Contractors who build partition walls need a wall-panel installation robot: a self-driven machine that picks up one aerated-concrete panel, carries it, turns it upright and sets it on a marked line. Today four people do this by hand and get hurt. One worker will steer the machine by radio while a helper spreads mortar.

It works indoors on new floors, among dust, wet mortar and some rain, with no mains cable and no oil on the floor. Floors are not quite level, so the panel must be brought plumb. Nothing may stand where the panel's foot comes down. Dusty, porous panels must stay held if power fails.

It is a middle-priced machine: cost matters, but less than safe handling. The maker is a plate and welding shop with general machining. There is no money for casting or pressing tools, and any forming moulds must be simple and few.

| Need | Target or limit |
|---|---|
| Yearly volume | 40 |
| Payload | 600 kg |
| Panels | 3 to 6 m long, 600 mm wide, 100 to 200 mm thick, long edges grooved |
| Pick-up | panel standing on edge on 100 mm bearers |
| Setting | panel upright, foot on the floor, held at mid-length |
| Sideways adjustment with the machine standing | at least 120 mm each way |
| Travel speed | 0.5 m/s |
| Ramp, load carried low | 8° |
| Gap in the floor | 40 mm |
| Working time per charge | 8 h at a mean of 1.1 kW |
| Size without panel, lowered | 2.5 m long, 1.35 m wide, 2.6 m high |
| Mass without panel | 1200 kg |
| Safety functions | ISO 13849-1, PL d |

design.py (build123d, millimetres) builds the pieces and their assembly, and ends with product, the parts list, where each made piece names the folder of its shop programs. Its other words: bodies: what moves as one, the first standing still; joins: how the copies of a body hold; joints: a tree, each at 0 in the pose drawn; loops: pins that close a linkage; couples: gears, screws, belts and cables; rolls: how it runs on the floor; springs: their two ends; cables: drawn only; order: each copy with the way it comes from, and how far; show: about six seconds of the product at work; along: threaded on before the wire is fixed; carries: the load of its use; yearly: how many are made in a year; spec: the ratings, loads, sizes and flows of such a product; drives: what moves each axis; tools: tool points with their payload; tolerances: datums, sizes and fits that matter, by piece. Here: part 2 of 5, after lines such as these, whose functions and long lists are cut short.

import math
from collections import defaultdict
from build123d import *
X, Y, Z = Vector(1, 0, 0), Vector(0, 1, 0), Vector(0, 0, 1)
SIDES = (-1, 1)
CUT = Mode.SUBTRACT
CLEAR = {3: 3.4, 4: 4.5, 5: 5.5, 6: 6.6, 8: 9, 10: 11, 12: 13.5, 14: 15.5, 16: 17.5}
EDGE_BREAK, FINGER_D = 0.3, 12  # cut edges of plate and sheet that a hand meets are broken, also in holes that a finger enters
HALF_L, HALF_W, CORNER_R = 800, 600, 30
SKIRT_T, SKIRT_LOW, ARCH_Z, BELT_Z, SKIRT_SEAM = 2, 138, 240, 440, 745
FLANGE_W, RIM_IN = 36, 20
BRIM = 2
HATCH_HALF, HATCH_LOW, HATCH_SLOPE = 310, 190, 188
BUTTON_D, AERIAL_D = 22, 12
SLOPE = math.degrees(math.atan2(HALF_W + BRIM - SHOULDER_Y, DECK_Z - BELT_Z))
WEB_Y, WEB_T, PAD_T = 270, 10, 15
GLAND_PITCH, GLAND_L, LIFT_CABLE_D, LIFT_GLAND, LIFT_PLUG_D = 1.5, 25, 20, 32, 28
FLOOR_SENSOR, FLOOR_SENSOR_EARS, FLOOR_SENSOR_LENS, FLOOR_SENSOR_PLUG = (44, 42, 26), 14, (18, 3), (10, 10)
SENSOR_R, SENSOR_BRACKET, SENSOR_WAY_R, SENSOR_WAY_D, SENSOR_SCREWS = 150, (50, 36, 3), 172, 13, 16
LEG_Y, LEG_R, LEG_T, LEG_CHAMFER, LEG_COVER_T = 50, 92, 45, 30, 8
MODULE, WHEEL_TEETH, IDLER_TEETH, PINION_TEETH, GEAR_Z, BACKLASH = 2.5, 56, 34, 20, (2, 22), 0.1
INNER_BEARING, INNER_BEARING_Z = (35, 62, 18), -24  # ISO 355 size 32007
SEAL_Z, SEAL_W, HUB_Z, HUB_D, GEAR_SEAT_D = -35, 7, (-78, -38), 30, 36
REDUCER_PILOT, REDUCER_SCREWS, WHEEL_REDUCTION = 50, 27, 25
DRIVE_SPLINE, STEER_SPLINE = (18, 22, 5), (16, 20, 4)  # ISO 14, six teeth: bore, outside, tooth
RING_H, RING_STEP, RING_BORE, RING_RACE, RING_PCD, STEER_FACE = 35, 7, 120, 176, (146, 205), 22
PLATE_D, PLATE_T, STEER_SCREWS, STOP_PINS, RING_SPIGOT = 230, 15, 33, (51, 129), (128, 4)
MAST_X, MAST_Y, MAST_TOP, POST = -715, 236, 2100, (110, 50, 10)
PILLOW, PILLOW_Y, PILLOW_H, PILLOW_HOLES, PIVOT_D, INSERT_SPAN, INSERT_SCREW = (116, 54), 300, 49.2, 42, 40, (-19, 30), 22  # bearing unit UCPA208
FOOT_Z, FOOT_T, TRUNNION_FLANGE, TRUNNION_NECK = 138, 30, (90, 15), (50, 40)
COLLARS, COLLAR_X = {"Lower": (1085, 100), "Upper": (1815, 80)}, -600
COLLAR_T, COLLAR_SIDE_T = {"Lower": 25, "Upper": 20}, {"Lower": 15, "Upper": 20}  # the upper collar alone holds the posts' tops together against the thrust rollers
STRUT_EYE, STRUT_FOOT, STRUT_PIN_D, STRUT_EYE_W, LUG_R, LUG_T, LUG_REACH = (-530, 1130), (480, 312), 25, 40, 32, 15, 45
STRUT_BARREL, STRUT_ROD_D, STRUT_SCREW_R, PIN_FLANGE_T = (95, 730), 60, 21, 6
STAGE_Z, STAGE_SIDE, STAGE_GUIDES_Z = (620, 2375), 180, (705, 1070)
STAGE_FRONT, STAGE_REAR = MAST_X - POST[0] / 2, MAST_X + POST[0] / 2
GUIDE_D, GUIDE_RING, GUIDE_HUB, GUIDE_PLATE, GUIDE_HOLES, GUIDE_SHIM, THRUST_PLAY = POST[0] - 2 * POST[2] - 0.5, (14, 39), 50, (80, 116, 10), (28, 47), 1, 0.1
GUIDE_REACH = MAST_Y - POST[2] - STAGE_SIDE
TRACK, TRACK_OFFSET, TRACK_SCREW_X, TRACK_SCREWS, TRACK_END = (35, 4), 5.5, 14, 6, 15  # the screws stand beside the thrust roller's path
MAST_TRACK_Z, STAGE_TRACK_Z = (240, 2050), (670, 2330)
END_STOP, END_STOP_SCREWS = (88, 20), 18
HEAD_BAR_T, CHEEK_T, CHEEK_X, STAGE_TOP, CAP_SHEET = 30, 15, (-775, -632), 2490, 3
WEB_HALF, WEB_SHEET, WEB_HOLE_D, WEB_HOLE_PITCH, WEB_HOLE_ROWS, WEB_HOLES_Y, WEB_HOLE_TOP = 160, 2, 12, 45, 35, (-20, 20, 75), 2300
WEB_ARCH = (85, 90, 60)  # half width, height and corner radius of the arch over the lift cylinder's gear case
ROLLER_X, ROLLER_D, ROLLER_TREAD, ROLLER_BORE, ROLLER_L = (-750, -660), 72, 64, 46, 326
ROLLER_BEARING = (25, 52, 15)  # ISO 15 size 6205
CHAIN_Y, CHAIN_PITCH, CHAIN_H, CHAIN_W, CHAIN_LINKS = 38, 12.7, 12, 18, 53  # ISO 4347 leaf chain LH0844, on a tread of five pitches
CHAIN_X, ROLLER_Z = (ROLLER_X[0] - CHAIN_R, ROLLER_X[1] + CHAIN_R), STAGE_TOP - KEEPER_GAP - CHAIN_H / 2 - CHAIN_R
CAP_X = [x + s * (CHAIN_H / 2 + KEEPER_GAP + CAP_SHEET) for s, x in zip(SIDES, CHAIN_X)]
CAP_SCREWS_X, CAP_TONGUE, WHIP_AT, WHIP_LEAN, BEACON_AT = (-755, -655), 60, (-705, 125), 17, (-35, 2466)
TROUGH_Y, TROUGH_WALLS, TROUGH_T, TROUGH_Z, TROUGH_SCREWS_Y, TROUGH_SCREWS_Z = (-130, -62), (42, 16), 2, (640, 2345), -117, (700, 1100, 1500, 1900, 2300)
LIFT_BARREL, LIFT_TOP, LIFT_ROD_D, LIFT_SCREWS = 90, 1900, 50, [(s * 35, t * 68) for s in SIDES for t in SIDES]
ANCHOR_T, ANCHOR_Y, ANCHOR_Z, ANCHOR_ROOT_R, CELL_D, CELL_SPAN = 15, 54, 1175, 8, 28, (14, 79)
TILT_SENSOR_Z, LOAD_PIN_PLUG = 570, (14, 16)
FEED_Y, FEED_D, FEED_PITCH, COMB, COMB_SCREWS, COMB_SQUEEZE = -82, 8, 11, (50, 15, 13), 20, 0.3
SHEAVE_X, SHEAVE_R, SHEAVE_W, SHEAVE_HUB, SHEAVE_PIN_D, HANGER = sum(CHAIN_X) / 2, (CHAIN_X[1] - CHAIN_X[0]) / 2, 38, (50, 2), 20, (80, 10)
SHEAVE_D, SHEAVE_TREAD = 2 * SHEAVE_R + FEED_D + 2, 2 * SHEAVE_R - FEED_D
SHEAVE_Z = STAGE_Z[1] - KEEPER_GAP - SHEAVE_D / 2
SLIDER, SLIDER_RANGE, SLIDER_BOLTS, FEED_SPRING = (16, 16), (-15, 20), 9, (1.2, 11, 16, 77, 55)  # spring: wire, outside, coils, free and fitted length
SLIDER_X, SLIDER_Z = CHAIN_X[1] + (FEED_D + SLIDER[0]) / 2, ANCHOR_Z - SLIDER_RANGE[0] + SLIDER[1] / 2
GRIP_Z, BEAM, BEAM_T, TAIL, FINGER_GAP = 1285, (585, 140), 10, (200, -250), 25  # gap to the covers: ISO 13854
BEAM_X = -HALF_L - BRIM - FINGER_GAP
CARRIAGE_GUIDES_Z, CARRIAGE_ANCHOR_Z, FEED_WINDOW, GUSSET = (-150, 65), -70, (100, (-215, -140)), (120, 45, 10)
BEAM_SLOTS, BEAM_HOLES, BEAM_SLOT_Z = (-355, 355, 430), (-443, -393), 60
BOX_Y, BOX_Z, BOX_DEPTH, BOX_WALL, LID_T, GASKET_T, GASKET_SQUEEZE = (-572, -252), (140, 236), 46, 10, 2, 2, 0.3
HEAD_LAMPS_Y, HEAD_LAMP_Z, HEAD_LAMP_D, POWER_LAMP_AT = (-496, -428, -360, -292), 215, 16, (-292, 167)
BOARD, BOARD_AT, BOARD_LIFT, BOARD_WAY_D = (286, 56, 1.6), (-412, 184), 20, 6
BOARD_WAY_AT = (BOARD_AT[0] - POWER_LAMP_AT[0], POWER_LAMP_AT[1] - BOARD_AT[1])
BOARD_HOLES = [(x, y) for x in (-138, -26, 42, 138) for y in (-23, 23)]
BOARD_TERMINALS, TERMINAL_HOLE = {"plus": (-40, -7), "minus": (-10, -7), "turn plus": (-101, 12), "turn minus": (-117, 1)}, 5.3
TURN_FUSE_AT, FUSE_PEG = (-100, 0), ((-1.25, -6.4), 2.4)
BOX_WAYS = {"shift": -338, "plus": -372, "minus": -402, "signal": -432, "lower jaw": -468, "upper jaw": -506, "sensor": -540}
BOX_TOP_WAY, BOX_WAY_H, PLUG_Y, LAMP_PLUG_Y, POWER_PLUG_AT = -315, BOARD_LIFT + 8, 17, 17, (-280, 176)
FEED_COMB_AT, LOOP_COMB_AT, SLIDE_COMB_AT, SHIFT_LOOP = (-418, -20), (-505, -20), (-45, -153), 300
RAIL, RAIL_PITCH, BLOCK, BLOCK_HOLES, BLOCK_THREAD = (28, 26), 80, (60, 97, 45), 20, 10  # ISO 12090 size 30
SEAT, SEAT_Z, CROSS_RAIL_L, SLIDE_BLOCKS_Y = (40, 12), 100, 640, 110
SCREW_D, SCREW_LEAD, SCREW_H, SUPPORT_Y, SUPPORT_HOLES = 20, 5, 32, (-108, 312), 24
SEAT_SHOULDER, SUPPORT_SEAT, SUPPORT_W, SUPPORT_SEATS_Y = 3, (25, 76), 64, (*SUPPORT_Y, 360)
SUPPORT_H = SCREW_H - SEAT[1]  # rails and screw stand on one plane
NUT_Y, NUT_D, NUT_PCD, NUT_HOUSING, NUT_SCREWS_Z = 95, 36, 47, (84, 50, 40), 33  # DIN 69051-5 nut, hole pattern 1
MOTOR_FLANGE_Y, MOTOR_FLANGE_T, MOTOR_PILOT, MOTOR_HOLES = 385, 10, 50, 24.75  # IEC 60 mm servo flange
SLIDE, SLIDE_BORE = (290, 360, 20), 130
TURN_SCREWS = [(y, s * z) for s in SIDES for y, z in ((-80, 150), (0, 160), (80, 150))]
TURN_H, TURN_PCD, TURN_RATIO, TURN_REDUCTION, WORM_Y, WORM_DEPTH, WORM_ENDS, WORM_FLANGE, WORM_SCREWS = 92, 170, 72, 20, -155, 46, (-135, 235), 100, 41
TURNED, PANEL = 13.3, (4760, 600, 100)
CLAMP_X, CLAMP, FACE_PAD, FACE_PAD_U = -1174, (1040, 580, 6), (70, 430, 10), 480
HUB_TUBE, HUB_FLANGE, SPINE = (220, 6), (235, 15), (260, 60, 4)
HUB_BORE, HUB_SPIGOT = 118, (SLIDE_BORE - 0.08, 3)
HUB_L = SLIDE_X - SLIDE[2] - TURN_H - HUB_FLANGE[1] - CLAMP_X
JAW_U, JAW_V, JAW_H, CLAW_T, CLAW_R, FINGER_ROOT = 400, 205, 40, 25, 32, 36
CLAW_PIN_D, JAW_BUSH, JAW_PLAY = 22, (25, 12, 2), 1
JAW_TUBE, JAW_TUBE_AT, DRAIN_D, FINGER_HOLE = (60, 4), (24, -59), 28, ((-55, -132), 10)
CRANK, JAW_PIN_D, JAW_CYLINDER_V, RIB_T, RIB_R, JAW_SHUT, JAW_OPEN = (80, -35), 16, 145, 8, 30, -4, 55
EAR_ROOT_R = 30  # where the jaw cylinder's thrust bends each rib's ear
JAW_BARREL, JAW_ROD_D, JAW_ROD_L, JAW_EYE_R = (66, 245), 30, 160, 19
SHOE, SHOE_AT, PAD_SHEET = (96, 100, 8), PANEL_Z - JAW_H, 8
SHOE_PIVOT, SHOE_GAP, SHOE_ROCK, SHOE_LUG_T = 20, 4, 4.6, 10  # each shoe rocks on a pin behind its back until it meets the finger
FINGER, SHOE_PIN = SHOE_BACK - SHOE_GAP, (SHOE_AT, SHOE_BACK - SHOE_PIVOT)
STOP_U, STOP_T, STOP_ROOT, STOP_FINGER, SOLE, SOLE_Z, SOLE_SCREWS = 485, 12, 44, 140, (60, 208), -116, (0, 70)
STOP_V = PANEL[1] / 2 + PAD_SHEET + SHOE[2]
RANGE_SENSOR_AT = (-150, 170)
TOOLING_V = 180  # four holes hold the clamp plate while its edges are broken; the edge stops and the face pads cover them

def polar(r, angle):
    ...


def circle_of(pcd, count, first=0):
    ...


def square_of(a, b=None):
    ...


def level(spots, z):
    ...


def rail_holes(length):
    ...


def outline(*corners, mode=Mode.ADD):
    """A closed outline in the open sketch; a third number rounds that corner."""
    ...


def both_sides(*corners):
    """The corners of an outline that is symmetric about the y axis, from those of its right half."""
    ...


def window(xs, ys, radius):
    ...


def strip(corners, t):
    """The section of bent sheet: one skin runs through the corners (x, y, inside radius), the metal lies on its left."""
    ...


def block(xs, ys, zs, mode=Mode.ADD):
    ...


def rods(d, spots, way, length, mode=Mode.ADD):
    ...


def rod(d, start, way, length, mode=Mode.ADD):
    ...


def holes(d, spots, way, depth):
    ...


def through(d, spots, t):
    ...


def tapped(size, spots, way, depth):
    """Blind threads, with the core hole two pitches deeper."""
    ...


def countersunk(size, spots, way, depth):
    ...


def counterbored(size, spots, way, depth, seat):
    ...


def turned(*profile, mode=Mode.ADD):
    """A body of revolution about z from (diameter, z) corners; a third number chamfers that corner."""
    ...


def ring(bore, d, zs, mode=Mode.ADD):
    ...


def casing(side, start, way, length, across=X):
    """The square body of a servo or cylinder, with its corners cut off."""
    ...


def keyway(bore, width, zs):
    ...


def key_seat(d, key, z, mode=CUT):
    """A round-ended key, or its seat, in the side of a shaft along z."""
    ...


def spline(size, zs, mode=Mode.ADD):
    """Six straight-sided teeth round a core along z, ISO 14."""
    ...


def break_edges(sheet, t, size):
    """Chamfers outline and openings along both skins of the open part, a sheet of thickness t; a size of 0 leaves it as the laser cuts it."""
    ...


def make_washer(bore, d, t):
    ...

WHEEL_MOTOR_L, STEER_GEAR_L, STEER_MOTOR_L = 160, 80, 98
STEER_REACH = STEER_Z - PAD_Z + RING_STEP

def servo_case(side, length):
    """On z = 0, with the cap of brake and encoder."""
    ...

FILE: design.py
def servo(side, length):
    with BuildPart() as p:
        servo_case(side, length)
        rod(20, (0, 0, length - 15), X, side / 2 + 8)
    return p.part


ELBOW_R, ELBOW_HALF = 48, 12


def make_wheel_motor():
    """Its angled plug leads the cable off along the coil."""
    with BuildPart() as p:
        servo_case(80, WHEEL_MOTOR_L)
        rod(14, (0, 0, WHEEL_MOTOR_L - 15), X, ELBOW_R)
        rod(16, (ELBOW_R, -ELBOW_HALF, WHEEL_MOTOR_L - 15), Y, 2 * ELBOW_HALF)
    return p.part


def output_shaft(hub, shoulder, face):
    core, d, width = hub
    with BuildPart() as p:
        rod(24.94, (0, 0, -40), Z, 40 + shoulder)
        spline((core - 0.02, d - 0.3, width - 0.03), (shoulder, shoulder + face - 1))
        holes(6, [(0, 0, shoulder + face - 1)], -Z, 16)
    return p.part


def make_wheel_output():
    return output_shaft(DRIVE_SPLINE, LEG_COVER_T + GEAR_Z[0], GEAR_Z[1] - GEAR_Z[0])


def make_steering_reducer():
    """Planetary reducer; its flange's face is z = 0."""
    with BuildPart() as p:
        with BuildSketch():
            RectangleRounded(80, 80, 7)
        extrude(amount=-8)
        rod(REDUCER_PILOT - 0.03, (0, 0, 0), Z, 5)
        rod(62, (0, 0, 0), -Z, STEER_GEAR_L - 15)
        casing(60, (0, 0, 15 - STEER_GEAR_L), -Z, 15)
        holes(25, [(0, 0, 5)], -Z, 45)
        holes(CLEAR[6], level(square_of(STEER_SCREWS), 0), -Z, 8)
    return p.part


def make_steering_motor():
    return servo(60, STEER_MOTOR_L)


def make_steering_output():
    return output_shaft(STEER_SPLINE, STEER_REACH, STEER_FACE)


def make_axle_seal():  # DIN 3760 with a dust lip
    bore, d = INNER_BEARING[:2]
    with BuildPart() as p:
        turned((bore, 0), (d, 0), (d, SEAL_W, 0.5), (d - 4, SEAL_W), (d - 4, 2), (bore + 5, 2), (bore + 5, SEAL_W - 1), (bore, SEAL_W - 1))
    return p.part


def make_zero_switch():
    with BuildPart() as p:
        rod(12, (0, 0, -PAD_T), Z, 38)
        rod(9, (0, 0, 0), Z, 30)
    return p.part


# ---------------------------------------------------------------- fixed mast

POST_Z = FOOT_Z + FOOT_T


def track_screws(zs):
    first, last = zs[0] + TRACK_END, zs[1] - TRACK_END
    return [first + (last - first) * k / (TRACK_SCREWS - 1) for k in range(TRACK_SCREWS)]


def track(zs):
    """Along z from its lower end, with its back on y = 0 and the thrust roller's path on x = 0."""
    width, t = TRACK
    with BuildPart() as p:
        block([TRACK_OFFSET + s * width / 2 for s in SIDES], (0, t), (0, zs[1] - zs[0]))
        countersunk(4, [(TRACK_SCREW_X, t, z - zs[0]) for z in track_screws(zs)], -Y, t)
    return p.part


# 600 kg at full shift presses a carriage's thrust roller with 5.2 kN (920 MPa), and gripped as far off centre as the turn drive holds with 11.2 kN (1360 MPa).
# The tracks, of 450 HB, first yield at 2000 MPa, spread that to under 80 MPa on the web, and can be changed.
def make_mast_track():
    return track(MAST_TRACK_Z)


def make_stage_track():
    return track(STAGE_TRACK_Z)


def channel(length, stop_z, track_zs):
    """A post with its back on y = 0, open toward +y, and the holes for its end stop and its track."""
    w, h, wall = POST
    with BuildSketch() as section:
        outline(*both_sides((w / 2, 0), (w / 2, h), (w / 2 - wall, h), (w / 2 - wall, wall)))
    extrude(section.sketch, length)
    holes(CLEAR[8], [(s * END_STOP_SCREWS, 0, stop_z) for s in SIDES], Y, wall)
    tapped(4, [(TRACK_SCREW_X, wall, z) for z in track_screws(track_zs)], -Y, 5.5)


def make_mast_post():
    length = MAST_TOP - POST_Z
    with BuildPart() as p:
        channel(length, length - END_STOP[1] / 2, [z - POST_Z for z in MAST_TRACK_Z])
        holes(4, [(s * 22, 0, TILT_SENSOR_Z - POST_Z) for s in SIDES], Y, POST[2])
        chamfer(p.faces().sort_by(Axis.Z)[-1].edges(), EDGE_BREAK)
    return p.part


def make_end_stop():
    """It shuts a post's channel 5 mm beyond the rollers' travel."""
    length, side = END_STOP
    with BuildPart() as p:
        block((-length / 2, length / 2), (-side / 2, side / 2), (0, side))
        through(8, [(s * END_STOP_SCREWS, 0) for s in SIDES], side)
    return p.part


def make_mast_foot():
    with BuildPart() as p:
        block((-POST[0] / 2, POST[0] / 2), (-MAST_Y - 10, MAST_Y + 10), (0, FOOT_T))
        through(10, LIFT_SCREWS, FOOT_T)
    return p.part


def make_trunnion():
    """Its journal slides through the bearing, which so takes up the width of both weldments."""
    (flange, t), (neck, shoulder), end = TRUNNION_FLANGE, TRUNNION_NECK, PILLOW_Y + INSERT_SPAN[1] + 2 - MAST_Y
    with BuildPart() as p:
        turned((0, 0), (flange, 0, 1), (flange, t, 1), (neck, t), (neck, shoulder, 1), (PIVOT_D - 0.04, shoulder), (PIVOT_D - 0.04, end, 1), (0, end))
    return p.part


def make_pillow_block():
    """About its bore, along z; it stands on y = -PILLOW_H."""
    length, width = PILLOW
    with BuildPart() as p:
        block((-length / 2, length / 2), (-PILLOW_H, 13 - PILLOW_H), (-width / 2, width / 2))
        with BuildSketch():
            outline(*both_sides((52, -PILLOW_H), (52, -20), (50, -15), (50, 50, 50)))
        extrude(amount=17, both=True)
        holes(53.06, [(0, 0, -width / 2)], Z, width)
        holes(14, [(s * PILLOW_HOLES, -PILLOW_H, 0) for s in SIDES], Y, 25)
    return p.part


INSERT_WAYS = [Vector(*polar(1, angle)) for angle in (30, 150)]


def make_pillow_insert():
    with BuildPart() as p:
        ring(PIVOT_D, 53, INSERT_SPAN)
        for way in INSERT_WAYS:
            holes(8, [(0, 0, INSERT_SCREW)], way, 27)
    return p.part


def flanged_pin(d, length, flange, screws):
    with BuildPart() as p:
        turned((0, -length), (d - 0.06, -length, 1.5), (d - 0.06, 0), (flange, 0, 0.5), (flange, PIN_FLANGE_T, 0.5), (0, PIN_FLANGE_T))
        through(CLEAR[6], screws, PIN_FLANGE_T)
    return p.part


def make_strut_pin():
    return flanged_pin(STRUT_PIN_D, STRUT_EYE_W + 1 + 2 * LUG_T + 2, 55, circle_of(2 * STRUT_SCREW_R, 2))


def make_load_pin():
    """In the strut's foot it measures the moment that mast, head and panel put on the chassis."""
    with BuildPart() as p:
        add(make_strut_pin())
        rod(LOAD_PIN_PLUG[0], (0, 0, PIN_FLANGE_T), Z, LOAD_PIN_PLUG[1])
    return p.part


def collar_side(name):
    height = COLLARS[name][1]
    with BuildPart() as p:
        with BuildSketch():
            outline((MAST_X - POST[0] / 2 + 8, 0, 3), (COLLAR_X, 0), (COLLAR_X, height), (MAST_X - POST[0] / 2 + 8, height, 3))
        extrude(amount=COLLAR_SIDE_T[name])
    return p.part


def collar_bar(name):
    height, half = COLLARS[name][1], MAST_Y + COLLAR_SIDE_T[name] + 4
    with BuildPart() as p:
        with BuildSketch():
            outline(*both_sides((half, 0, 3), (half, height, 3)))
        extrude(amount=COLLAR_T[name])
    return p.part


def make_lower_collar_side():
    return collar_side("Lower")


def make_upper_collar_side():
    return collar_side("Upper")


def make_lower_collar_bar():
    return collar_bar("Lower")


def make_upper_collar_bar():
    return collar_bar("Upper")


def bracket(reach, ear_reach, ear_y, root_r=2):
    """Welded along x = 0: it holds both chains, and on an ear the feed cables."""
    side = math.copysign(1, ear_y)
    end = ear_y + side * COMB[0] / 2
    with BuildSketch() as plate:
        outline((0, -side * ANCHOR_Y), (reach + 16, -side * ANCHOR_Y, 12), (reach + 16, side * ANCHOR_Y, 12), (ear_reach, side * ANCHOR_Y, root_r), (ear_reach, end, 2), (0, end))
    extrude(plate.sketch, ANCHOR_T)
    through(CLEAR[12], [(reach, s * CHAIN_Y) for s in SIDES], ANCHOR_T)


def make_anchor_bracket():
    reach = COLLAR_X - CHAIN_X[1]
    with BuildPart() as p:
        bracket(reach, reach - FEED_D / 2 - 1, -FEED_Y, ANCHOR_ROOT_R)
        through(6.1, [(COLLAR_X - SLIDER_X, s * SLIDER_BOLTS - FEED_Y) for s in SIDES], ANCHOR_T)
        through(14, [(reach, 0)], ANCHOR_T)
    return p.part


def make_carriage_bracket():
    reach = CHAIN_X[0] - BEAM_X
    with BuildPart() as p:
        bracket(reach, reach - FEED_D / 2, FEED_Y)
        tapped(4, [(reach - FEED_D / 2, FEED_Y + s * COMB_SCREWS, ANCHOR_T / 2) for s in SIDES], -X, 10)
    return p.part


def make_cable_comb():
    """Two screws press its three cables, along y, onto the face under it."""
    length, width, height = COMB
    with BuildPart() as p:
        block((-length / 2, length / 2), (-width / 2, width / 2), (0, height))
        with BuildSketch(Plane.XZ):
            with Locations(*[(k * FEED_PITCH, 0) for k in (-1, 0, 1)]):
                SlotOverall(2 * (FEED_D - COMB_SQUEEZE), FEED_D, rotation=90)
        extrude(amount=width, both=True, mode=CUT)
        through(CLEAR[4], [(s * COMB_SCREWS, 0) for s in SIDES], height)
    return p.part


def make_feed_slider():
    """Two springs pull it down, and with it the feed cables' fixed end."""
    depth, height = SLIDER
    with BuildPart() as p:
        Box(depth, COMB[0], height)
        holes(6, [(0, s * SLIDER_BOLTS, -height / 2) for s in SIDES], Z, height)
        holes(4, [(-depth / 2, s * COMB_SCREWS, 0) for s in SIDES], X, depth)
    return p.part


def make_feed_spring():
    wire, d, *_, fitted = FEED_SPRING
    return make_washer(d - 2 * wire, d, fitted)


ANCHOR_TOP, ANCHOR_STUD, NUT_M12 = 62, (-43, 30), 10.8


def make_load_cell():
    """In line under each chain; the chain's anchor bolt screws into its top."""
    low, top = CELL_SPAN
    with BuildPart() as p:
        turned((0, ANCHOR_STUD[0]), (12, ANCHOR_STUD[0], 0.6), (12, low), (CELL_D, low, 2), (CELL_D, top, 2), (0, top))
        holes(12, [(0, 0, top)], -Z, 3 - ANCHOR_STUD[0])
    return p.part


def chain_anchor():
    rod(12, (0, 0, ANCHOR_STUD[0]), Z, ANCHOR_STUD[1] - ANCHOR_STUD[0])
    block((-CHAIN_H / 2 - 2, CHAIN_H / 2 + 2), (-CHAIN_W / 2 - 2, CHAIN_W / 2 + 2), (ANCHOR_STUD[1], ANCHOR_TOP))


def leaf_chain(links):
    with BuildPart() as p:
        chain_anchor()
        pins = [ANCHOR_TOP + CHAIN_PITCH * k for k in range(links)]
        with BuildSketch(Plane.XZ):
            with Locations(*[(0, z) for z in pins]):
                Circle(CHAIN_H / 2)
            with Locations((0, (pins[0] + pins[-1]) / 2)):
                Rectangle(CHAIN_H - 3, pins[-1] - pins[0])
        extrude(amount=CHAIN_W / 2, both=True)
        rods(5, [(0, -CHAIN_W / 2 - 1.5, z) for z in pins[1:]], Y, CHAIN_W + 3)
    return p.part


def make_chain_run():
    return leaf_chain(CHAIN_LINKS)


def make_chain_end():
    return leaf_chain(2)


LIFT_MOTOR_X, LIFT_GEAR_H, LIFT_MOTOR_L, LIFT_PLUG_AT = 125, 80, 230, (-70, 130)


def make_lift_cylinder():
    with BuildPart() as p:
        block((-48, 48), (-82, 82), (0, 15))
        block((-45, LIFT_MOTOR_X + 57), (-55, 55), (0, LIFT_GEAR_H))
        casing(LIFT_BARREL, (0, 0, LIFT_GEAR_H), Z, LIFT_TOP - POST_Z - LIFT_GEAR_H)
        holes(LIFT_ROD_D + 0.1, [(0, 0, LIFT_TOP - POST_Z)], -Z, 1600)
        through(CLEAR[10], LIFT_SCREWS, 15)
    return p.part


def make_lift_motor():
    with BuildPart() as p:
        servo_case(110, LIFT_MOTOR_L)
        rod(LIFT_PLUG_D, (0, *LIFT_PLUG_AT), Y, -LIFT_PLUG_AT[0])
    return p.part


def make_lift_rod():
    """Its end is z = 0."""
    with BuildPart() as p:
        turned((0, -1600), (LIFT_ROD_D, -1600), (LIFT_ROD_D, 0, 1), (0, 0))
        holes(12, [(0, 0, 0)], -Z, 30)
    return p.part


STRUT_MOTOR_AT, STRUT_MOTOR_L = (-105, 0, 125), 190


def eye(r, width):
    rod(2 * r, (0, -width / 2, 0), Y, width)


def spherical_eye(r):
    """The ball of its plain bearing stands out on both sides, so that the eye can lean between the lugs."""
    eye(r, STRUT_EYE_W - 6)
    eye(STRUT_PIN_D / 2 + 4, STRUT_EYE_W)


def make_pitch_cylinder():
    """Along z from its foot pin."""
    side, length = STRUT_BARREL
    with BuildPart() as p:
        spherical_eye(LUG_R - 4)
        block((4 - LUG_R, LUG_R - 4), (3 - STRUT_EYE_W / 2, STRUT_EYE_W / 2 - 3), (0, 48))
        block((STRUT_MOTOR_AT[0] - 45, side / 2), (-side / 2, side / 2), (48, STRUT_MOTOR_AT[2]))
        casing(side - 6, (0, 0, STRUT_MOTOR_AT[2]), Z, length - STRUT_MOTOR_AT[2] - 25)
        casing(side, (0, 0, length - 25), Z, 25)
        holes(STRUT_ROD_D + 0.1, [(0, 0, length)], -Z, length - 130)
        holes(STRUT_PIN_D, [(0, -STRUT_EYE_W / 2, 0)], Y, STRUT_EYE_W)
    return p.part


def make_pitch_motor():
    return servo(80, STRUT_MOTOR_L)


def make_pitch_rod():
    """Along -z from its eye."""
    with BuildPart() as p:
        turned((0, -715), (STRUT_ROD_D, -715), (STRUT_ROD_D, -85), (STRUT_ROD_D - 14, -62), (STRUT_EYE_W - 8, -62), (STRUT_EYE_W - 8, 0), (0, 0))
        spherical_eye(LUG_R - 2)
        holes(STRUT_PIN_D, [(0, -STRUT_EYE_W / 2, 0)], Y, STRUT_EYE_W)
    return p.part


def guide_plate(t):
    with BuildSketch() as plate:
        RectangleRounded(*GUIDE_PLATE[:2], 6)
    extrude(plate.sketch, t)
    through(CLEAR[10], square_of(*GUIDE_HOLES), t)


def make_roller_shim():
    with BuildPart() as p:
        guide_plate(GUIDE_SHIM)
    return p.part


def make_guide_stud():
    """Flange plate, stud and thrust roller of a combined roller."""
    with BuildPart() as p:
        guide_plate(GUIDE_PLATE[2])
        rod(GUIDE_HUB + 10, (0, 0, 0), Z, GUIDE_RING[0] - 0.1)
        rod(GUIDE_HUB, (0, 0, 0), Z, GUIDE_RING[1])
        rod(28, (-8, 0, GUIDE_REACH - TRACK[1] - GUIDE_SHIM - THRUST_PLAY - 14), X, 16)
    return p.part


def make_guide_roller():
    with BuildPart() as p:
        turned((GUIDE_HUB + 0.06, GUIDE_RING[0]), (GUIDE_D, GUIDE_RING[0], 1), (GUIDE_D, GUIDE_RING[1], 2), (GUIDE_HUB + 0.06, GUIDE_RING[1]))
    return p.part


def sensor_box(length, width, height, ears):
    with BuildPart() as p:
        with BuildSketch():
            RectangleRounded(length, width, 4)
        extrude(amount=height)
        holes(CLEAR[4], [(s * ears, 0, 0) for s in SIDES], Z, height)
    return p.part


def make_inclinometer():
    return sensor_box(58, 40, 14, 22)


def make_floor_sensor():
    """Its lens looks along -y, and its plug stands opposite."""
    _, height, depth = FLOOR_SENSOR
    with BuildPart() as p:
        add(sensor_box(*FLOOR_SENSOR, FLOOR_SENSOR_EARS))
        rod(FLOOR_SENSOR_LENS[0], (0, -height / 2, depth / 2), -Y, FLOOR_SENSOR_LENS[1])
        rod(FLOOR_SENSOR_PLUG[0], (0, height / 2, SENSOR_WAY_R - SENSOR_R - SENSOR_BRACKET[2]), Y, FLOOR_SENSOR_PLUG[1])
    return p.part


# ---------------------------------------------------------------- moving stage

WHIP_WAY = (WHIP_AT[0], WEB_HOLES_Y[-1])


def make_stage_post():
    with BuildPart() as p:
        channel(STAGE_Z[1] - STAGE_Z[0], END_STOP[1] / 2, [z - STAGE_Z[0] for z in STAGE_TRACK_Z])
        holes(10, [(x, 0, z + up - STAGE_Z[0]) for z in STAGE_GUIDES_Z for x, up in square_of(*GUIDE_HOLES)], Y, POST[2])
    return p.part


def make_stage_web(edge=EDGE_BREAK):
    (low, top), (half, height, corner) = STAGE_Z, WEB_ARCH
    with BuildPart() as p:
        with BuildSketch():
            outline(*both_sides((half, low + height, corner), (half, low + 5, 5), (WEB_HALF, low + 5, 5), (WEB_HALF, top + HEAD_BAR_T / 2, 5)))
            with Locations(*[(y, WEB_HOLE_TOP - k * WEB_HOLE_PITCH) for y in WEB_HOLES_Y for k in range(WEB_HOLE_ROWS)]):
                Circle(WEB_HOLE_D / 2, mode=CUT)
            window([FEED_Y + s * (SHEAVE_W / 2 + 5) for s in SIDES], [SHEAVE_Z + s * SHEAVE_R for s in SIDES], 5)
        extrude(amount=WEB_SHEET)
        through(CLEAR[5], [(TROUGH_SCREWS_Y, z) for z in TROUGH_SCREWS_Z], WEB_SHEET)
        break_edges(p, WEB_SHEET, edge)
    return p.part


def make_head_bar():
    with BuildPart() as p:
        block((-POST[0] / 2, POST[0] / 2), (-STAGE_SIDE, STAGE_SIDE), (0, HEAD_BAR_T))
        countersunk(12, [(0, 0, HEAD_BAR_T)], -Z, HEAD_BAR_T)
        through(12, [(WHIP_WAY[0] - MAST_X, WHIP_WAY[1])], HEAD_BAR_T)
    return p.part


def make_sheave_hanger():
    """About the sheave's pin; it is welded under the head bar."""
    (width, t), top = HANGER, STAGE_Z[1] - SHEAVE_Z
    with BuildPart() as p:
        with BuildSketch():
            outline(*both_sides((width / 2, top), (25, -25, 20)))
        extrude(amount=t)
        countersunk(8, [(0, 0, t)], -Z, t)
    return p.part


SHEAVE_GROOVES = [(k * FEED_PITCH - FEED_D / 2 - 0.25, k * FEED_PITCH + FEED_D / 2 + 0.25) for k in (-1, 0, 1)]
SHEAVE_FACE = SHEAVE_W / 2 + SHEAVE_HUB[1] + 0.2


def make_feed_sheave():
    """It runs dry on its pin, and the head bar keeps the cables in its grooves."""
    half, (hub, boss) = SHEAVE_W / 2, SHEAVE_HUB
    with BuildPart() as p:
        turned((SHEAVE_PIN_D, -half, 1), (SHEAVE_D, -half, 0.5), (SHEAVE_D, half, 0.5), (hub, half), (hub, half + boss), (SHEAVE_PIN_D, half + boss, 1))
        for zs in SHEAVE_GROOVES:
            ring(SHEAVE_TREAD, SHEAVE_D + 2, zs, CUT)
    return p.part


def make_sheave_pin():
    d, head = SHEAVE_PIN_D - 0.15, -SHEAVE_W / 2 - 0.2
    with BuildPart() as p:
        turned((0, head - 3), (30, head - 3, 0.5), (30, head), (d, head), (d, SHEAVE_FACE, 1), (0, SHEAVE_FACE))
        tapped(8, [(0, 0, SHEAVE_FACE)], -Z, 18)
    return p.part

def make_head_cheek():
    (front, rear), foot, ear = CHEEK_X, STAGE_Z[1] + HEAD_BAR_T, ROLLER_Z - 22
    with BuildPart() as p:
        with BuildSketch():
            outline((STAGE_FRONT, foot), (STAGE_REAR, foot), (rear, ear, 25), (rear, STAGE_TOP, 3), (front, STAGE_TOP, 3), (front, ear, 25))
        extrude(amount=CHEEK_T)
        through(ROLLER_BEARING[0], [(x, ROLLER_Z) for x in ROLLER_X], CHEEK_T)
        tapped(6, [(x, STAGE_TOP, CHEEK_T / 2) for x in CAP_SCREWS_X], -Y, 12)
        for edge, x, way in zip(CHEEK_X, ROLLER_X, (X, -X)):
            holes(6, [(edge, ROLLER_Z, CHEEK_T / 2)], way, abs(x - edge))
    return p.part


ROLLER_GROOVES = [(s * CHAIN_Y, CHAIN_W + 6) for s in SIDES]


def make_chain_roller(edge=EDGE_BREAK):
    half, seat, width = ROLLER_L / 2, ROLLER_BEARING[1] - 0.02, ROLLER_BEARING[2]
    with BuildPart() as p:
        turned((seat, -half, 1), (ROLLER_D, -half, 1), (ROLLER_D, half, 1), (seat, half, 1), (seat, half - width), (ROLLER_BORE, half - width), (ROLLER_BORE, width - half), (seat, width - half))
        for z, w in ROLLER_GROOVES:
            ring(ROLLER_TREAD, ROLLER_D + 2, (z - w / 2, z + w / 2), CUT)
        if edge:
            chamfer(p.edges().filter_by(GeomType.CIRCLE).group_by(SortBy.RADIUS)[-1].sort_by(Axis.Z)[1:-1], edge)
    return p.part


def make_roller_axle():
    with BuildPart() as p:
        rod(ROLLER_BEARING[0], (0, 0, -STAGE_SIDE), Z, 2 * STAGE_SIDE)
    return p.part


def make_mast_cap(edge=EDGE_BREAK):
    """Its top, its rear lip and the tongue at its front keep slack chains in their grooves."""
    top, (front, rear) = STAGE_TOP + CAP_SHEET, CAP_X
    with BuildPart() as p:
        with BuildSketch(Plane.XZ):
            strip([(rear, ROLLER_Z - 3), (rear, top, CAP_SHEET), (CHEEK_X[0], top)], CAP_SHEET)
        extrude(amount=STAGE_SIDE, both=True)
        with BuildSketch(Plane.XZ):
            strip([(CHEEK_X[0], top), (front, top, CAP_SHEET), (front, ROLLER_Z - 3)], CAP_SHEET)
        extrude(amount=CAP_TONGUE, both=True)
        holes(CLEAR[6], [(x, s * (STAGE_SIDE - CHEEK_T / 2), top) for x in CAP_SCREWS_X for s in SIDES], -Z, CAP_SHEET)
        holes(AERIAL_D + 0.4, [(*WHIP_AT, top)], -Z, CAP_SHEET)
        holes(3, [(rear, BEACON_AT[0] + s * 34, BEACON_AT[1]) for s in SIDES], -X, CAP_SHEET)
        break_edges(p, CAP_SHEET, edge)
    return p.part


def make_beacon():
    with BuildPart() as p:
        with BuildSketch():
            RectangleRounded(84, 38, 5)
        extrude(amount=5)
        with BuildSketch(Plane.XY.offset(5)):
            RectangleRounded(56, 34, 5)
        extrude(amount=6, taper=15)
        through(CLEAR[3], [(s * 34, 0) for s in SIDES], 5)
    return p.part


def make_whip():
    lean = Vector(0, *polar(1, 90 - WHIP_LEAN))
    with BuildPart() as p:
        rod(AERIAL_D, (0, 0, -11), Z, 11)
        turned((0, 0), (20, 0), (20, 10, 3), (0, 10))
        rod(7, (0, 0, 7), lean, 60)
        rod(3, (0, 0, 7), lean, 275)
    return p.part


def make_cable_trough(edge=EDGE_BREAK):
    """Only its outer wall rises past the sheave."""
    (left, right), (wall, lip), t = TROUGH_Y, TROUGH_WALLS, TROUGH_T
    with BuildPart() as p:
        with BuildSketch(Plane.XY.offset(TROUGH_Z[0])):
            strip([(lip, right), (0, right, t), (0, left, t), (wall, left)], t)
        extrude(amount=TROUGH_Z[1] - TROUGH_Z[0])
        block((0, wall), (FEED_Y - SHEAVE_W / 2 - 5, right), (SHEAVE_Z - SHEAVE_D / 2 - 5, TROUGH_Z[1]), CUT)
        holes(CLEAR[5], [(0, TROUGH_SCREWS_Y, z) for z in TROUGH_SCREWS_Z], X, t)
        holes(16, [(wall / 2 + 3, left, TROUGH_Z[1] - WEB_HOLE_PITCH * (k + 0.5)) for k in range(10)], Y, t)
        break_edges(p, t, edge)
    return p.part


# ---------------------------------------------------------------- carriage and slide; z runs forward, x toward the robot's left


def head_spots(spots):
    return [(-y, z) for y, z in spots]


BOARD_SCREWS = [(x - BOARD_AT[0], y + BOARD_AT[1]) for x, y in BOARD_HOLES]
BOX_MIDDLE, BOX_SIZE = (-sum(BOX_Y) / 2, sum(BOX_Z) / 2), (BOX_Y[1] - BOX_Y[0], BOX_Z[1] - BOX_Z[0])
BOX_SCREWS = square_of(BOX_SIZE[0] / 2 - 12, (BOX_SIZE[1] - BOX_WALL) / 2)
LID_SCREWS = BOX_SCREWS + [(x, y) for x in (-58, 39) for _, y in BOX_SCREWS[:2]]
BOX_FEET = [(BOX_MIDDLE[0] + x, BOX_MIDDLE[1] + y) for x, y in BOX_SCREWS]
LAMP_SPOTS = head_spots([(y, HEAD_LAMP_Z) for y in HEAD_LAMPS_Y])
NUT_HOLES = [polar(NUT_PCD / 2, side + angle) for side in (0, 180) for angle in (-45, 0, 45)]
SLIDE_SCREWS = [(y + dy, z + dz) for y, z in square_of(SLIDE_BLOCKS_Y, SEAT_Z) for dy, dz in square_of(BLOCK_HOLES)]
SUPPORT_SCREWS = [(-y, s * SUPPORT_HOLES) for y in SUPPORT_SEATS_Y for s in SIDES]


def make_carriage():
    (w, h), (tail, low), (half, zs) = BEAM, TAIL, FEED_WINDOW
    with BuildPart() as p:
        with BuildSketch():
            outline((-w, h, 5), (-w, -h, 5), (-tail, -h, 20), (-tail, low, 10), (tail, low, 10), (tail, -h, 20), (w, -h, 5), (w, BOX_Z[1] + 4, 5), (-BOX_Y[1] - 8, BOX_Z[1] + 4, 5), (-BOX_Y[1] - 8, h, 6))
            with Locations(*[(-y, s * BEAM_SLOT_Z) for y in BEAM_SLOTS for s in SIDES]):
                SlotOverall(56, 18, rotation=90, mode=CUT)
            with Locations(*[(-y, s * BEAM_SLOT_Z) for y in BEAM_HOLES for s in SIDES]):
                Circle(10, mode=CUT)
            window((-half, half), zs, 3)
        extrude(amount=BEAM_T)
        countersunk(4, level(BOX_FEET, 0), Z, BEAM_T)
        through(3, BOARD_SCREWS, BEAM_T)
        through(4, [(s * COMB_SCREWS - y, z) for y, z in (FEED_COMB_AT, LOOP_COMB_AT) for s in SIDES], BEAM_T)
        through(HEAD_LAMP_D, LAMP_SPOTS + head_spots([POWER_LAMP_AT]), BEAM_T)
    return p.part


def make_carriage_cheek():
    """Drawn in the robot's x and the height; it reaches back into the stage and carries two rollers."""
    back, (low, top) = MAST_X + GUIDE_PLATE[0] / 2, (z + s * GUIDE_PLATE[1] / 2 for s, z in zip(SIDES, CARRIAGE_GUIDES_Z))
    with BuildPart() as p:
        with BuildSketch():
            outline((BEAM_X, low), (back, low, 6), (back, top, 6), (BEAM_X, top))
            window((BEAM_X + 45, back - 30), (low + 125, top - 125), 25)
        extrude(amount=CHEEK_T)
        through(10, [(MAST_X + x, z + up) for z in CARRIAGE_GUIDES_Z for x, up in square_of(*GUIDE_HOLES)], CHEEK_T)
    return p.part


def make_gusset():
    """From a cheek outward, behind a cross rail."""
    length, depth, t = GUSSET
    with BuildPart() as p:
        with BuildSketch():
            outline((0, 0), (length, 0), (length, 10), (15, depth), (0, depth))
        extrude(amount=t)
    return p.part


def rail_section(gap=0):
    w, h = RAIL[0] / 2 + gap, RAIL[1] + gap
    return both_sides((w, 0), (w, 8), (w - 4, 12), (w - 4, 15), (w, 19), (w, h - 3), (w - 3, h))


def make_cross_rail():
    """Along x, standing on z = 0."""
    with BuildPart() as p:
        with BuildSketch(Plane.YZ):
            outline(*rail_section())
        extrude(amount=CROSS_RAIL_L / 2, both=True)
        spots = [(x, 0, RAIL[1]) for x in rail_holes(CROSS_RAIL_L)]
        holes(CLEAR[8], spots, -Z, RAIL[1])
        holes(14, spots, -Z, 12)
    return p.part


def make_guide_block():
    """In its rail's coordinates."""
    w, length, h = BLOCK
    with BuildPart() as p:
        block((-35, 35), (-w / 2, w / 2), (6, h))
        block((-length / 2, length / 2), (1 - w / 2, w / 2 - 1), (6, h - 2))
        with BuildSketch(Plane.YZ):
            outline(*rail_section(0.03))
        extrude(amount=length, both=True, mode=CUT)
        holes(8, level(square_of(BLOCK_HOLES), h), -Z, BLOCK_THREAD)
    return p.part


def seat_bar(length, width, carried):
    """Along x, with a shoulder toward -y for what it carries. The faces and shoulders of all five seats are cut in one set-up after welding."""
    block((-length / 2, length / 2), (-width / 2, width / 2), (0, SEAT[1] + SEAT_SHOULDER))
    block((-length / 2, length / 2), (-carried / 2, width / 2), (SEAT[1], SEAT[1] + SEAT_SHOULDER), CUT)


def make_rail_seat():
    with BuildPart() as p:
        seat_bar(CROSS_RAIL_L, SEAT[0], RAIL[0])
        through(8, [(x, 0) for x in rail_holes(CROSS_RAIL_L)], SEAT[1])
    return p.part


def make_support_seat():
    with BuildPart() as p:
        seat_bar(*SUPPORT_SEAT, SUPPORT_W)
        through(6, [(0, s * SUPPORT_HOLES) for s in SIDES], SEAT[1])
    return p.part


SHIFT_MOTOR_L, COUPLING_Y, COUPLING_SCREWS = 165, (338, 378), (7, 33)


def make_shift_motor():
    with BuildPart() as p:
        block((-30, 30), (-30, 30), (0, 7))
        with BuildSketch():
            Rectangle(60, 60)
            with Locations(*square_of(30)):
                Rectangle(21, 21, mode=CUT)
        extrude(amount=SHIFT_MOTOR_L)
        rod(MOTOR_PILOT, (0, 0, 0), -Z, 3)
        rod(20, (0, 0, SHIFT_MOTOR_L - 20), X, 38)
        holes(14, [(0, 0, -3)], Z, 43)
        through(CLEAR[5], square_of(MOTOR_HOLES), 7)
    return p.part


def make_shift_motor_shaft():
    with BuildPart() as p:
        turned((0, -30), (13.98, -30, 0.5), (13.98, 0), (13.94, 0), (13.94, 40), (0, 40))
    return p.part


def make_coupling():
    length = COUPLING_Y[1] - COUPLING_Y[0]
    with BuildPart() as p:
        turned((12, 0), (34, 0, 1), (34, 13), (28, 13), (28, length - 13), (34, length - 13), (34, length, 1), (14, length), (14, length / 2), (12, length / 2))
        holes(5, [(0, 0, z) for z in COUPLING_SCREWS], Y, 17)
    return p.part


SUPPORT_T = 24


def make_ball_screw():
    """Along z, which is the robot's y."""
    first, last = SUPPORT_Y[0] + SUPPORT_T / 2, SUPPORT_Y[1] - SUPPORT_T / 2
    with BuildPart() as p:
        turned((0, first - SUPPORT_T), (14.96, first - SUPPORT_T, 0.5), (14.96, first), (SCREW_D, first), (SCREW_D, last), (14.96, last), (14.96, last + SUPPORT_T + 8),
               (11.98, last + SUPPORT_T + 8), (11.98, COUPLING_Y[0] + 18, 0.5), (0, COUPLING_Y[0] + 18))
    return p.part


def make_screw_support():
    with BuildPart() as p:
        with BuildSketch(Plane.XY.offset(-SUPPORT_T / 2)):
            outline(*both_sides((SUPPORT_W / 2, -SUPPORT_H), (SUPPORT_W / 2, 0), (18, 0), (18, 20, 4)))
        extrude(amount=SUPPORT_T)
        holes(15, [(0, 0, -SUPPORT_T / 2)], Z, SUPPORT_T)
        holes(CLEAR[6], [(s * SUPPORT_HOLES, 0, 0) for s in SIDES], -Y, SUPPORT_H)
    return p.part


def make_motor_bracket():
    """The screw's fixed bearing and the motor's flange are bored in one piece; the coupling turns between its two arms."""
    flange, foot = MOTOR_FLANGE_Y - SUPPORT_Y[1], SUPPORT_SEATS_Y[2] - SUPPORT_Y[1]
    with BuildPart() as p:
        add(make_screw_support())
        for side in SIDES:
            block((side * 18, side * SUPPORT_W / 2), (-SUPPORT_H, 0), (SUPPORT_T / 2, flange))
        with BuildSketch(Plane.XY.offset(flange)):
            RectangleRounded(SUPPORT_W, 60, 3)
        extrude(amount=MOTOR_FLANGE_T)
        holes(MOTOR_PILOT + 0.03, [(0, 0, flange)], Z, MOTOR_FLANGE_T)
        holes(5, level(square_of(MOTOR_HOLES), flange), Z, MOTOR_FLANGE_T)
        holes(CLEAR[6], [(s * SUPPORT_HOLES, 0, foot) for s in SIDES], -Y, SUPPORT_H)
    return p.part


def make_ball_nut():
    with BuildPart() as p:
        with BuildSketch():
            Circle(29)
            Rectangle(60, 44, mode=Mode.INTERSECT)
        extrude(amount=10)
        rod(NUT_D - 0.03, (0, 0, 0), -Z, NUT_HOUSING[2])
        holes(SCREW_D + 0.1, [(0, 0, 10)], -Z, NUT_HOUSING[2] + 10)
        through(CLEAR[6], NUT_HOLES, 10)
    return p.part


NUT_TOP = SEAT[1] + BLOCK[2] - SCREW_H


def make_nut_housing():
    w, h, t = NUT_HOUSING
    with BuildPart() as p:
        block((-w / 2, w / 2), (NUT_TOP - h, NUT_TOP), (-t, 0))
        holes(NUT_D, [(0, 0, 0)], -Z, t)
        tapped(6, level(NUT_HOLES, 0), -Z, 13)
        tapped(8, [(s * NUT_SCREWS_Z, NUT_TOP, -t / 2) for s in SIDES], -Y, 17)
    return p.part


def make_slide():
    w, h, t = SLIDE
    with BuildPart() as p:
        with BuildSketch():
            RectangleRounded(w, h, 15)
        extrude(amount=t)
        through(SLIDE_BORE, [(0, 0)], t)
        counterbored(8, level(SLIDE_SCREWS + [(-NUT_Y, s * NUT_SCREWS_Z) for s in SIDES], t), -Z, t, 9)
        through(12, TURN_SCREWS, t)
        through(4, [(-SLIDE_COMB_AT[0], SLIDE_COMB_AT[1] + s * COMB_SCREWS) for s in SIDES], t)
    return p.part


WORM_D, TURN_BASE, TURN_GEAR_L, TURN_MOTOR_L, TURN_ADAPTER = 50, 18, 155, 140, (160, 55)


def turn_ring(gap, mode):
    wheel = -2 * WORM_Y - WORM_D - 1 + gap
    turned((SLIDE_BORE - gap, 20 - gap), (225 + gap, 20 - gap), (225 + gap, WORM_DEPTH - 15 - gap), (wheel, WORM_DEPTH - 15 - gap), (wheel, WORM_DEPTH + 15 + gap),
           (225 + gap, WORM_DEPTH + 15 + gap), (225 + gap, TURN_H), (SLIDE_BORE - gap, TURN_H), mode=mode)


def make_slewing_housing():
    low, top = WORM_ENDS
    with BuildPart() as p:
        with BuildSketch():
            RectangleRounded(250, 350, 20)
        extrude(amount=TURN_BASE)
        turned((0, 0), (280, 0), (280, TURN_H - 16, 8), (0, TURN_H - 16))
        rod(90, (-WORM_Y, low, WORM_DEPTH), Y, top - low)
        with BuildSketch(Plane((-WORM_Y, top, WORM_DEPTH), z_dir=-Y, x_dir=X)):
            RectangleRounded(WORM_FLANGE, WORM_FLANGE, 9)
        extrude(amount=14)
        through(SLIDE_BORE, [(0, 0)], TURN_H)
        turn_ring(0.06, CUT)
        holes(WORM_D + 0.06, [(-WORM_Y, low + 15, WORM_DEPTH)], Y, top - low - 65)
        holes(30, [(-WORM_Y, top, WORM_DEPTH)], -Y, 50)
        block((-WORM_Y - WORM_D, -WORM_Y), (-30, 30), (WORM_DEPTH - 15, WORM_DEPTH + 15), CUT)
        through(CLEAR[12], TURN_SCREWS, TURN_BASE)
        holes(8, [(x - WORM_Y, top, WORM_DEPTH + z) for x, z in square_of(WORM_SCREWS)], -Y, 14)
    return p.part


def make_slewing_ring():
    with BuildPart() as p:
        turn_ring(0, Mode.ADD)
        holes(12, level(circle_of(TURN_PCD, 8, 22.5), TURN_H), -Z, 24)
    return p.part


def make_slewing_worm():
    """Along z from the housing's middle, with a keyed hollow for the gearmotor."""
    low, top = WORM_ENDS
    with BuildPart() as p:
        turned((0, low + 15.1), (WORM_D, low + 15.1), (WORM_D, top - 50.1), (29.9, top - 50.1), (29.9, top - 6), (20, top - 6), (20, top - 42), (0, top - 42))
        keyway(20, 6, (top - 42, top))
    return p.part


def make_worm_encoder():
    with BuildPart() as p:
        turned((0, 0), (64, 0), (64, 42, 5), (0, 42))
        rod(12, (0, 0, 21), X, 40)
    return p.part


def make_turn_reducer():
    with BuildPart() as p:
        with BuildSketch():
            RectangleRounded(WORM_FLANGE, WORM_FLANGE, 9)
        extrude(amount=10)
        rod(90, (0, 0, 0), Z, TURN_GEAR_L - TURN_ADAPTER[1])
        with BuildSketch(Plane.XY.offset(TURN_GEAR_L - TURN_ADAPTER[1])):
            RectangleRounded(TURN_ADAPTER[0], WORM_FLANGE, 4)
            with Locations(*square_of(WORM_SCREWS, WORM_FLANGE / 2)):  # ways for the flange's screws and their key
                RectangleRounded(18, 36, 8, mode=CUT)
        extrude(amount=TURN_ADAPTER[1])
        holes(25, [(0, 0, 0)], Z, 40)
        through(CLEAR[8], square_of(WORM_SCREWS), 10)
    return p.part


def make_turn_motor():
    """The smaller socket is its driver's input for the worm's encoder."""
    with BuildPart() as p:
        add(servo(80, TURN_MOTOR_L))
        rod(12, (0, 0, 20), -Y, 48)
    return p.part


def make_turn_output():
    with BuildPart() as p:
        turned((0, 40), (24.94, 40), (24.94, -6), (19.98, -6), (19.98, -40, 0.5), (0, -40))
        key_seat(20, (6, 6, 28), -24, Mode.ADD)
    return p.part


def make_head_lamp():
    with BuildPart() as p:
        turned((0, -20), (HEAD_LAMP_D, -20), (HEAD_LAMP_D, 0), (24, 0), (24, 5, 2.5), (0, 5))
    return p.part


def make_head_board():
    with BuildPart() as p:
        with BuildSketch():
            RectangleRounded(BOARD[0], BOARD[1], 3)
        extrude(amount=BOARD[2])
        through(3.2, BOARD_HOLES, BOARD[2])
        through(BOARD_WAY_D, [BOARD_WAY_AT], BOARD[2])
        through(TERMINAL_HOLE, BOARD_TERMINALS.values(), BOARD[2])
        through(FUSE_PEG[1], [(TURN_FUSE_AT[0] + FUSE_PEG[0][0], TURN_FUSE_AT[1] + FUSE_PEG[0][1])], BOARD[2])
    return p.part


def box_rim(t, closed=False):
    with BuildSketch() as rim:
        RectangleRounded(*BOX_SIZE, 7)
        if not closed:
            RectangleRounded(*(size - 2 * BOX_WALL for size in BOX_SIZE), 10, mode=CUT)
    extrude(rim.sketch, t)


def box_way(y, edge=-1):
    return -y - BOX_MIDDLE[0], edge * BOX_SIZE[1] / 2, BOX_WAY_H


def make_board_box():
    """Four walls, bedded on the carriage with sealant; every cable comes in through a gland."""
    with BuildPart() as p:
        box_rim(BOX_DEPTH)
        holes(16, [box_way(y) for y in BOX_WAYS.values()], Y, BOX_WALL)
        holes(20, [box_way(BOX_TOP_WAY, 1)], -Y, BOX_WALL)
        tapped(4, level(BOX_SCREWS, 0), Z, 12)
        tapped(4, level(LID_SCREWS, BOX_DEPTH), -Z, 9)
    return p.part


def make_board_gasket():
    with BuildPart() as p:
        box_rim(GASKET_T)
        through(CLEAR[4], LID_SCREWS, GASKET_T)
    return p.part


def make_board_cover(edge=EDGE_BREAK):
    with BuildPart() as p:
        box_rim(LID_T, closed=True)
        through(CLEAR[4], LID_SCREWS, LID_T)
        break_edges(p, LID_T, edge)
    return p.part


# ---------------------------------------------------------------- clamp; x is u, y is v, z runs back from the clamp plate

RIB_U = CLAW_T / 2 + JAW_BUSH[2] + JAW_PLAY
FORK_W, SPINE_HALF = 2 * (RIB_U + RIB_T), JAW_U - RIB_U - RIB_T
CLAW_PIN_SCREWS = circle_of(2 * STRUT_SCREW_R, 2)


def make_clamp_plate():
    w, h, t = CLAMP
    with BuildPart() as p:
        with BuildSketch():
            RectangleRounded(w, h, 8)
            Circle(HUB_TUBE[0] / 2 - HUB_TUBE[1] - 2, mode=CUT)
        extrude(amount=t)
        through(18, [RANGE_SENSOR_AT], t)
        through(CLEAR[6], square_of(STOP_U, TOOLING_V), t)
    return p.part


HUB_WAYS, HUB_WAY_Z, HUB_WAY_D = (205, 130, 25), 95, 22


def make_hub_tube():
    d, wall = HUB_TUBE
    with BuildPart() as p:
        ring(d - 2 * wall, d, (0, HUB_L))
        for angle in HUB_WAYS:
            holes(HUB_WAY_D, [(0, 0, HUB_WAY_Z)], Vector(*polar(1, angle)), d)
    return p.part


def make_hub_flange():
    """Its face, and the spigot that centres it in the slewing ring, are cut after welding."""
    (d, t), (spigot, height) = HUB_FLANGE, HUB_SPIGOT
    with BuildPart() as p:
        turned((HUB_BORE, 0), (d, 0), (d, t), (spigot, t), (spigot, t + height, 1), (HUB_BORE, t + height))
        through(CLEAR[12], circle_of(TURN_PCD, 8, 22.5), t)
    return p.part


def make_spine():
    """Welded toe down, it closes a box with the clamp plate against the twist of the two jaw cylinders."""
    w, h, t = SPINE
    with BuildPart() as p:
        with BuildSketch(Plane.YZ):
            strip([(w / 2, 0), (w / 2, h, t), (-w / 2, h, t), (-w / 2, 0)], t)
        extrude(amount=SPINE_HALF, both=True)
        through(HUB_TUBE[0] + 0.4, [(0, 0)], h)
    return p.part


def make_jaw_rib():
    """Drawn in v and height; a pair carries an upper and a lower claw, and on its ears the foot of a jaw cylinder."""
    end, top, ear = JAW_V + RIB_R, JAW_H + RIB_R, JAW_H + CRANK[0]
    with BuildPart() as p:
        with BuildSketch():
            outline((-end, 0), (end, 0), (end, top, RIB_R), (JAW_CYLINDER_V + 45, top, 15), (JAW_CYLINDER_V + 22, ear + 22, 18), (JAW_CYLINDER_V - 22, ear + 22, 18), (JAW_CYLINDER_V - 22, top, EAR_ROOT_R),
                    (-end, top, RIB_R))
        extrude(amount=RIB_T)
        through(JAW_PIN_D, [(JAW_CYLINDER_V, ear)], RIB_T)
        through(CLAW_PIN_D, [(s * JAW_V, JAW_H) for s in SIDES], RIB_T)
        through(6, [(s * JAW_V, JAW_H + z) for s in SIDES for z, _ in CLAW_PIN_SCREWS], RIB_T)
    return p.part


def make_jaw_tube():
    d, wall = JAW_TUBE
    with BuildPart() as p:
        ring(d - 2 * wall, d, (CLAW_T / 2 - JAW_U, JAW_U - CLAW_T / 2))
    return p.part


def claw(crank):
    """About its pin: x runs back, y toward the middle of the panel's width."""
    tip, low, (cx, cy), back = SHOE_AT - SHOE[0] / 2 - 2, FINGER - FINGER_ROOT, CRANK, JAW_TUBE_AT[0] + JAW_TUBE[0] / 2 + 8
    heel = [(cx + 20, cy - 22, 20), (cx + 20, cy + 16, 20), (CLAW_R, cy + 34, 10)] if crank else [(back, -80, 30), (back, -24, 30)]
    with BuildPart() as p:
        with BuildSketch():
            outline((tip, FINGER, 2), (tip, FINGER - 12, 6), (SHOE_AT - 14, low, 20), (10, low, 30), *heel, (CLAW_R, CLAW_R, 20), (-CLAW_R, CLAW_R, 20), (-CLAW_R, FINGER, 14))
        extrude(amount=CLAW_T)
        through(JAW_BUSH[0], [(0, 0)], CLAW_T)
        through(FINGER_HOLE[1], FINGER_HOLE[:1], CLAW_T)
        through(DRAIN_D, [JAW_TUBE_AT], CLAW_T)
        through(JAW_PIN_D, [SHOE_PIN], CLAW_T)
        if crank:
            through(JAW_PIN_D, [CRANK], CLAW_T)
    return p.part


def make_claw():
    return claw(False)


def make_driven_claw():
    return claw(True)


def make_claw_pin():
    return flanged_pin(CLAW_PIN_D, FORK_W + 2, 55, CLAW_PIN_SCREWS)


def pad(w, length, t):
    with BuildPart() as p:
        with BuildSketch():
            RectangleRounded(w, length, 6)
        extrude(amount=t)
    return p.part


def make_shoe():
    return pad(*SHOE)


def make_shoe_lug():
    """About the shoe's pin; a pair straddles the claw's finger."""
    with BuildPart() as p:
        with BuildSketch():
            outline(*both_sides((15, -17, 14), (24, SHOE_PIVOT)))
        extrude(amount=SHOE_LUG_T)
        through(JAW_PIN_D, [(0, 0)], SHOE_LUG_T)
    return p.part


def make_stop_sole():
    with BuildPart() as p:
        add(pad(SOLE[1], SOLE[0], SHOE[2]))
        countersunk(6, [(x, 0, SHOE[2]) for x in SOLE_SCREWS], -Z, SHOE[2])
    return p.part


def make_shoe_pad():
    return pad(SHOE[0], SHOE[1], PAD_SHEET)


def make_face_pad():
    return pad(*FACE_PAD)


def make_stop_pad():
    return pad(SOLE[1] - 4, SOLE[0] - 4, PAD_SHEET)


def make_edge_stop():
    """Drawn in v and height; it stands across the clamp plate and reaches over the panel's upper edge."""
    foot, top = 15 - CLAMP[1] / 2, STOP_V + STOP_ROOT
    with BuildPart() as p:
        with BuildSketch():
            outline((foot, 0), (STOP_V, 0, 12), (STOP_V, -STOP_FINGER, 2), (STOP_V + 20, -STOP_FINGER, 10), (top, -20, 30), (top, STOP_ROOT, 35), (STOP_V - 70, STOP_ROOT, 50), (foot, 12, 5))
        extrude(amount=STOP_T)
        tapped(6, [(STOP_V, SOLE_Z + z, STOP_T / 2) for z in SOLE_SCREWS], X, 11)
    return p.part


JAW_MOTOR_AT, JAW_MOTOR_L, CLIP_PLAY = (0, 72, 80), 150, 0.8


def make_jaw_cylinder():
    """Along z from its foot pin."""
    (side, length), half = JAW_BARREL, RIB_U - 0.5
    with BuildPart() as p:
        eye(JAW_EYE_R, 2 * half)
        block((-JAW_EYE_R, JAW_EYE_R), (-half, half), (0, 32))
        block((-side / 2, side / 2), (-side / 2, JAW_MOTOR_AT[1] + 31), (32, JAW_MOTOR_AT[2]))
        casing(side, (0, 0, JAW_MOTOR_AT[2]), Z, length - JAW_MOTOR_AT[2])
        holes(JAW_ROD_D + 0.1, [(0, 0, length)], -Z, JAW_ROD_L)
        holes(JAW_PIN_D, [(0, -half, 0)], Y, 2 * half)
    return p.part


def make_jaw_motor():
    return servo(60, JAW_MOTOR_L)


def make_jaw_rod():
    """Along -z from the pin of its fork."""
    with BuildPart() as p:
        eye(JAW_EYE_R, FORK_W)
        block((-JAW_EYE_R, JAW_EYE_R), (-FORK_W / 2, FORK_W / 2), (-54, 0))
        rod(JAW_ROD_D, (0, 0, -54), -Z, JAW_ROD_L)
        block((-JAW_EYE_R, JAW_EYE_R), (-CLAW_T / 2 - JAW_PLAY, CLAW_T / 2 + JAW_PLAY), (-40, JAW_EYE_R), CUT)
        holes(JAW_PIN_D, [(0, -FORK_W / 2, 0)], Y, FORK_W)
    return p.part


def make_jaw_pin():
    d, groove = JAW_PIN_D - 0.06, -FORK_W - CLIP_PLAY
    with BuildPart() as p:
        turned((0, groove - 4.5), (d, groove - 4.5, 1), (d, groove - 1.5), (12, groove - 1.5), (12, groove), (d, groove), (d, 0), (22, 0), (22, 4, 0.8), (0, 4))
    return p.part


def make_range_sensor():
    with BuildPart() as p:
        rod(18, (0, 0, -CLAMP[2]), Z, 46)
        rod(12, (0, 0, 0), Z, 50)
    return p.part


def make_panel():
    length, w, t = PANEL
    with BuildPart() as p:
        Box(length, w, t)
        for side in SIDES:
            block((-length / 2, length / 2), (side * (w / 2 - 8), side * w / 2), (-12, 12), CUT)
    return p.part


# ---------------------------------------------------------------- covers

RIM_Y, RIM_X = HALF_W - RIM_IN, HALF_L - RIM_IN
UP_SLOPE = Vector(0, *polar(1, 90 - SLOPE))
HINGE_AT = Vector(0, -HALF_W - BRIM, BELT_Z) + UP_SLOPE * HATCH_SLOPE
SHOULDER = Plane(HINGE_AT, x_dir=X, z_dir=X.cross(UP_SLOPE))  # the left shoulder's skin, from the hatch's hinge line
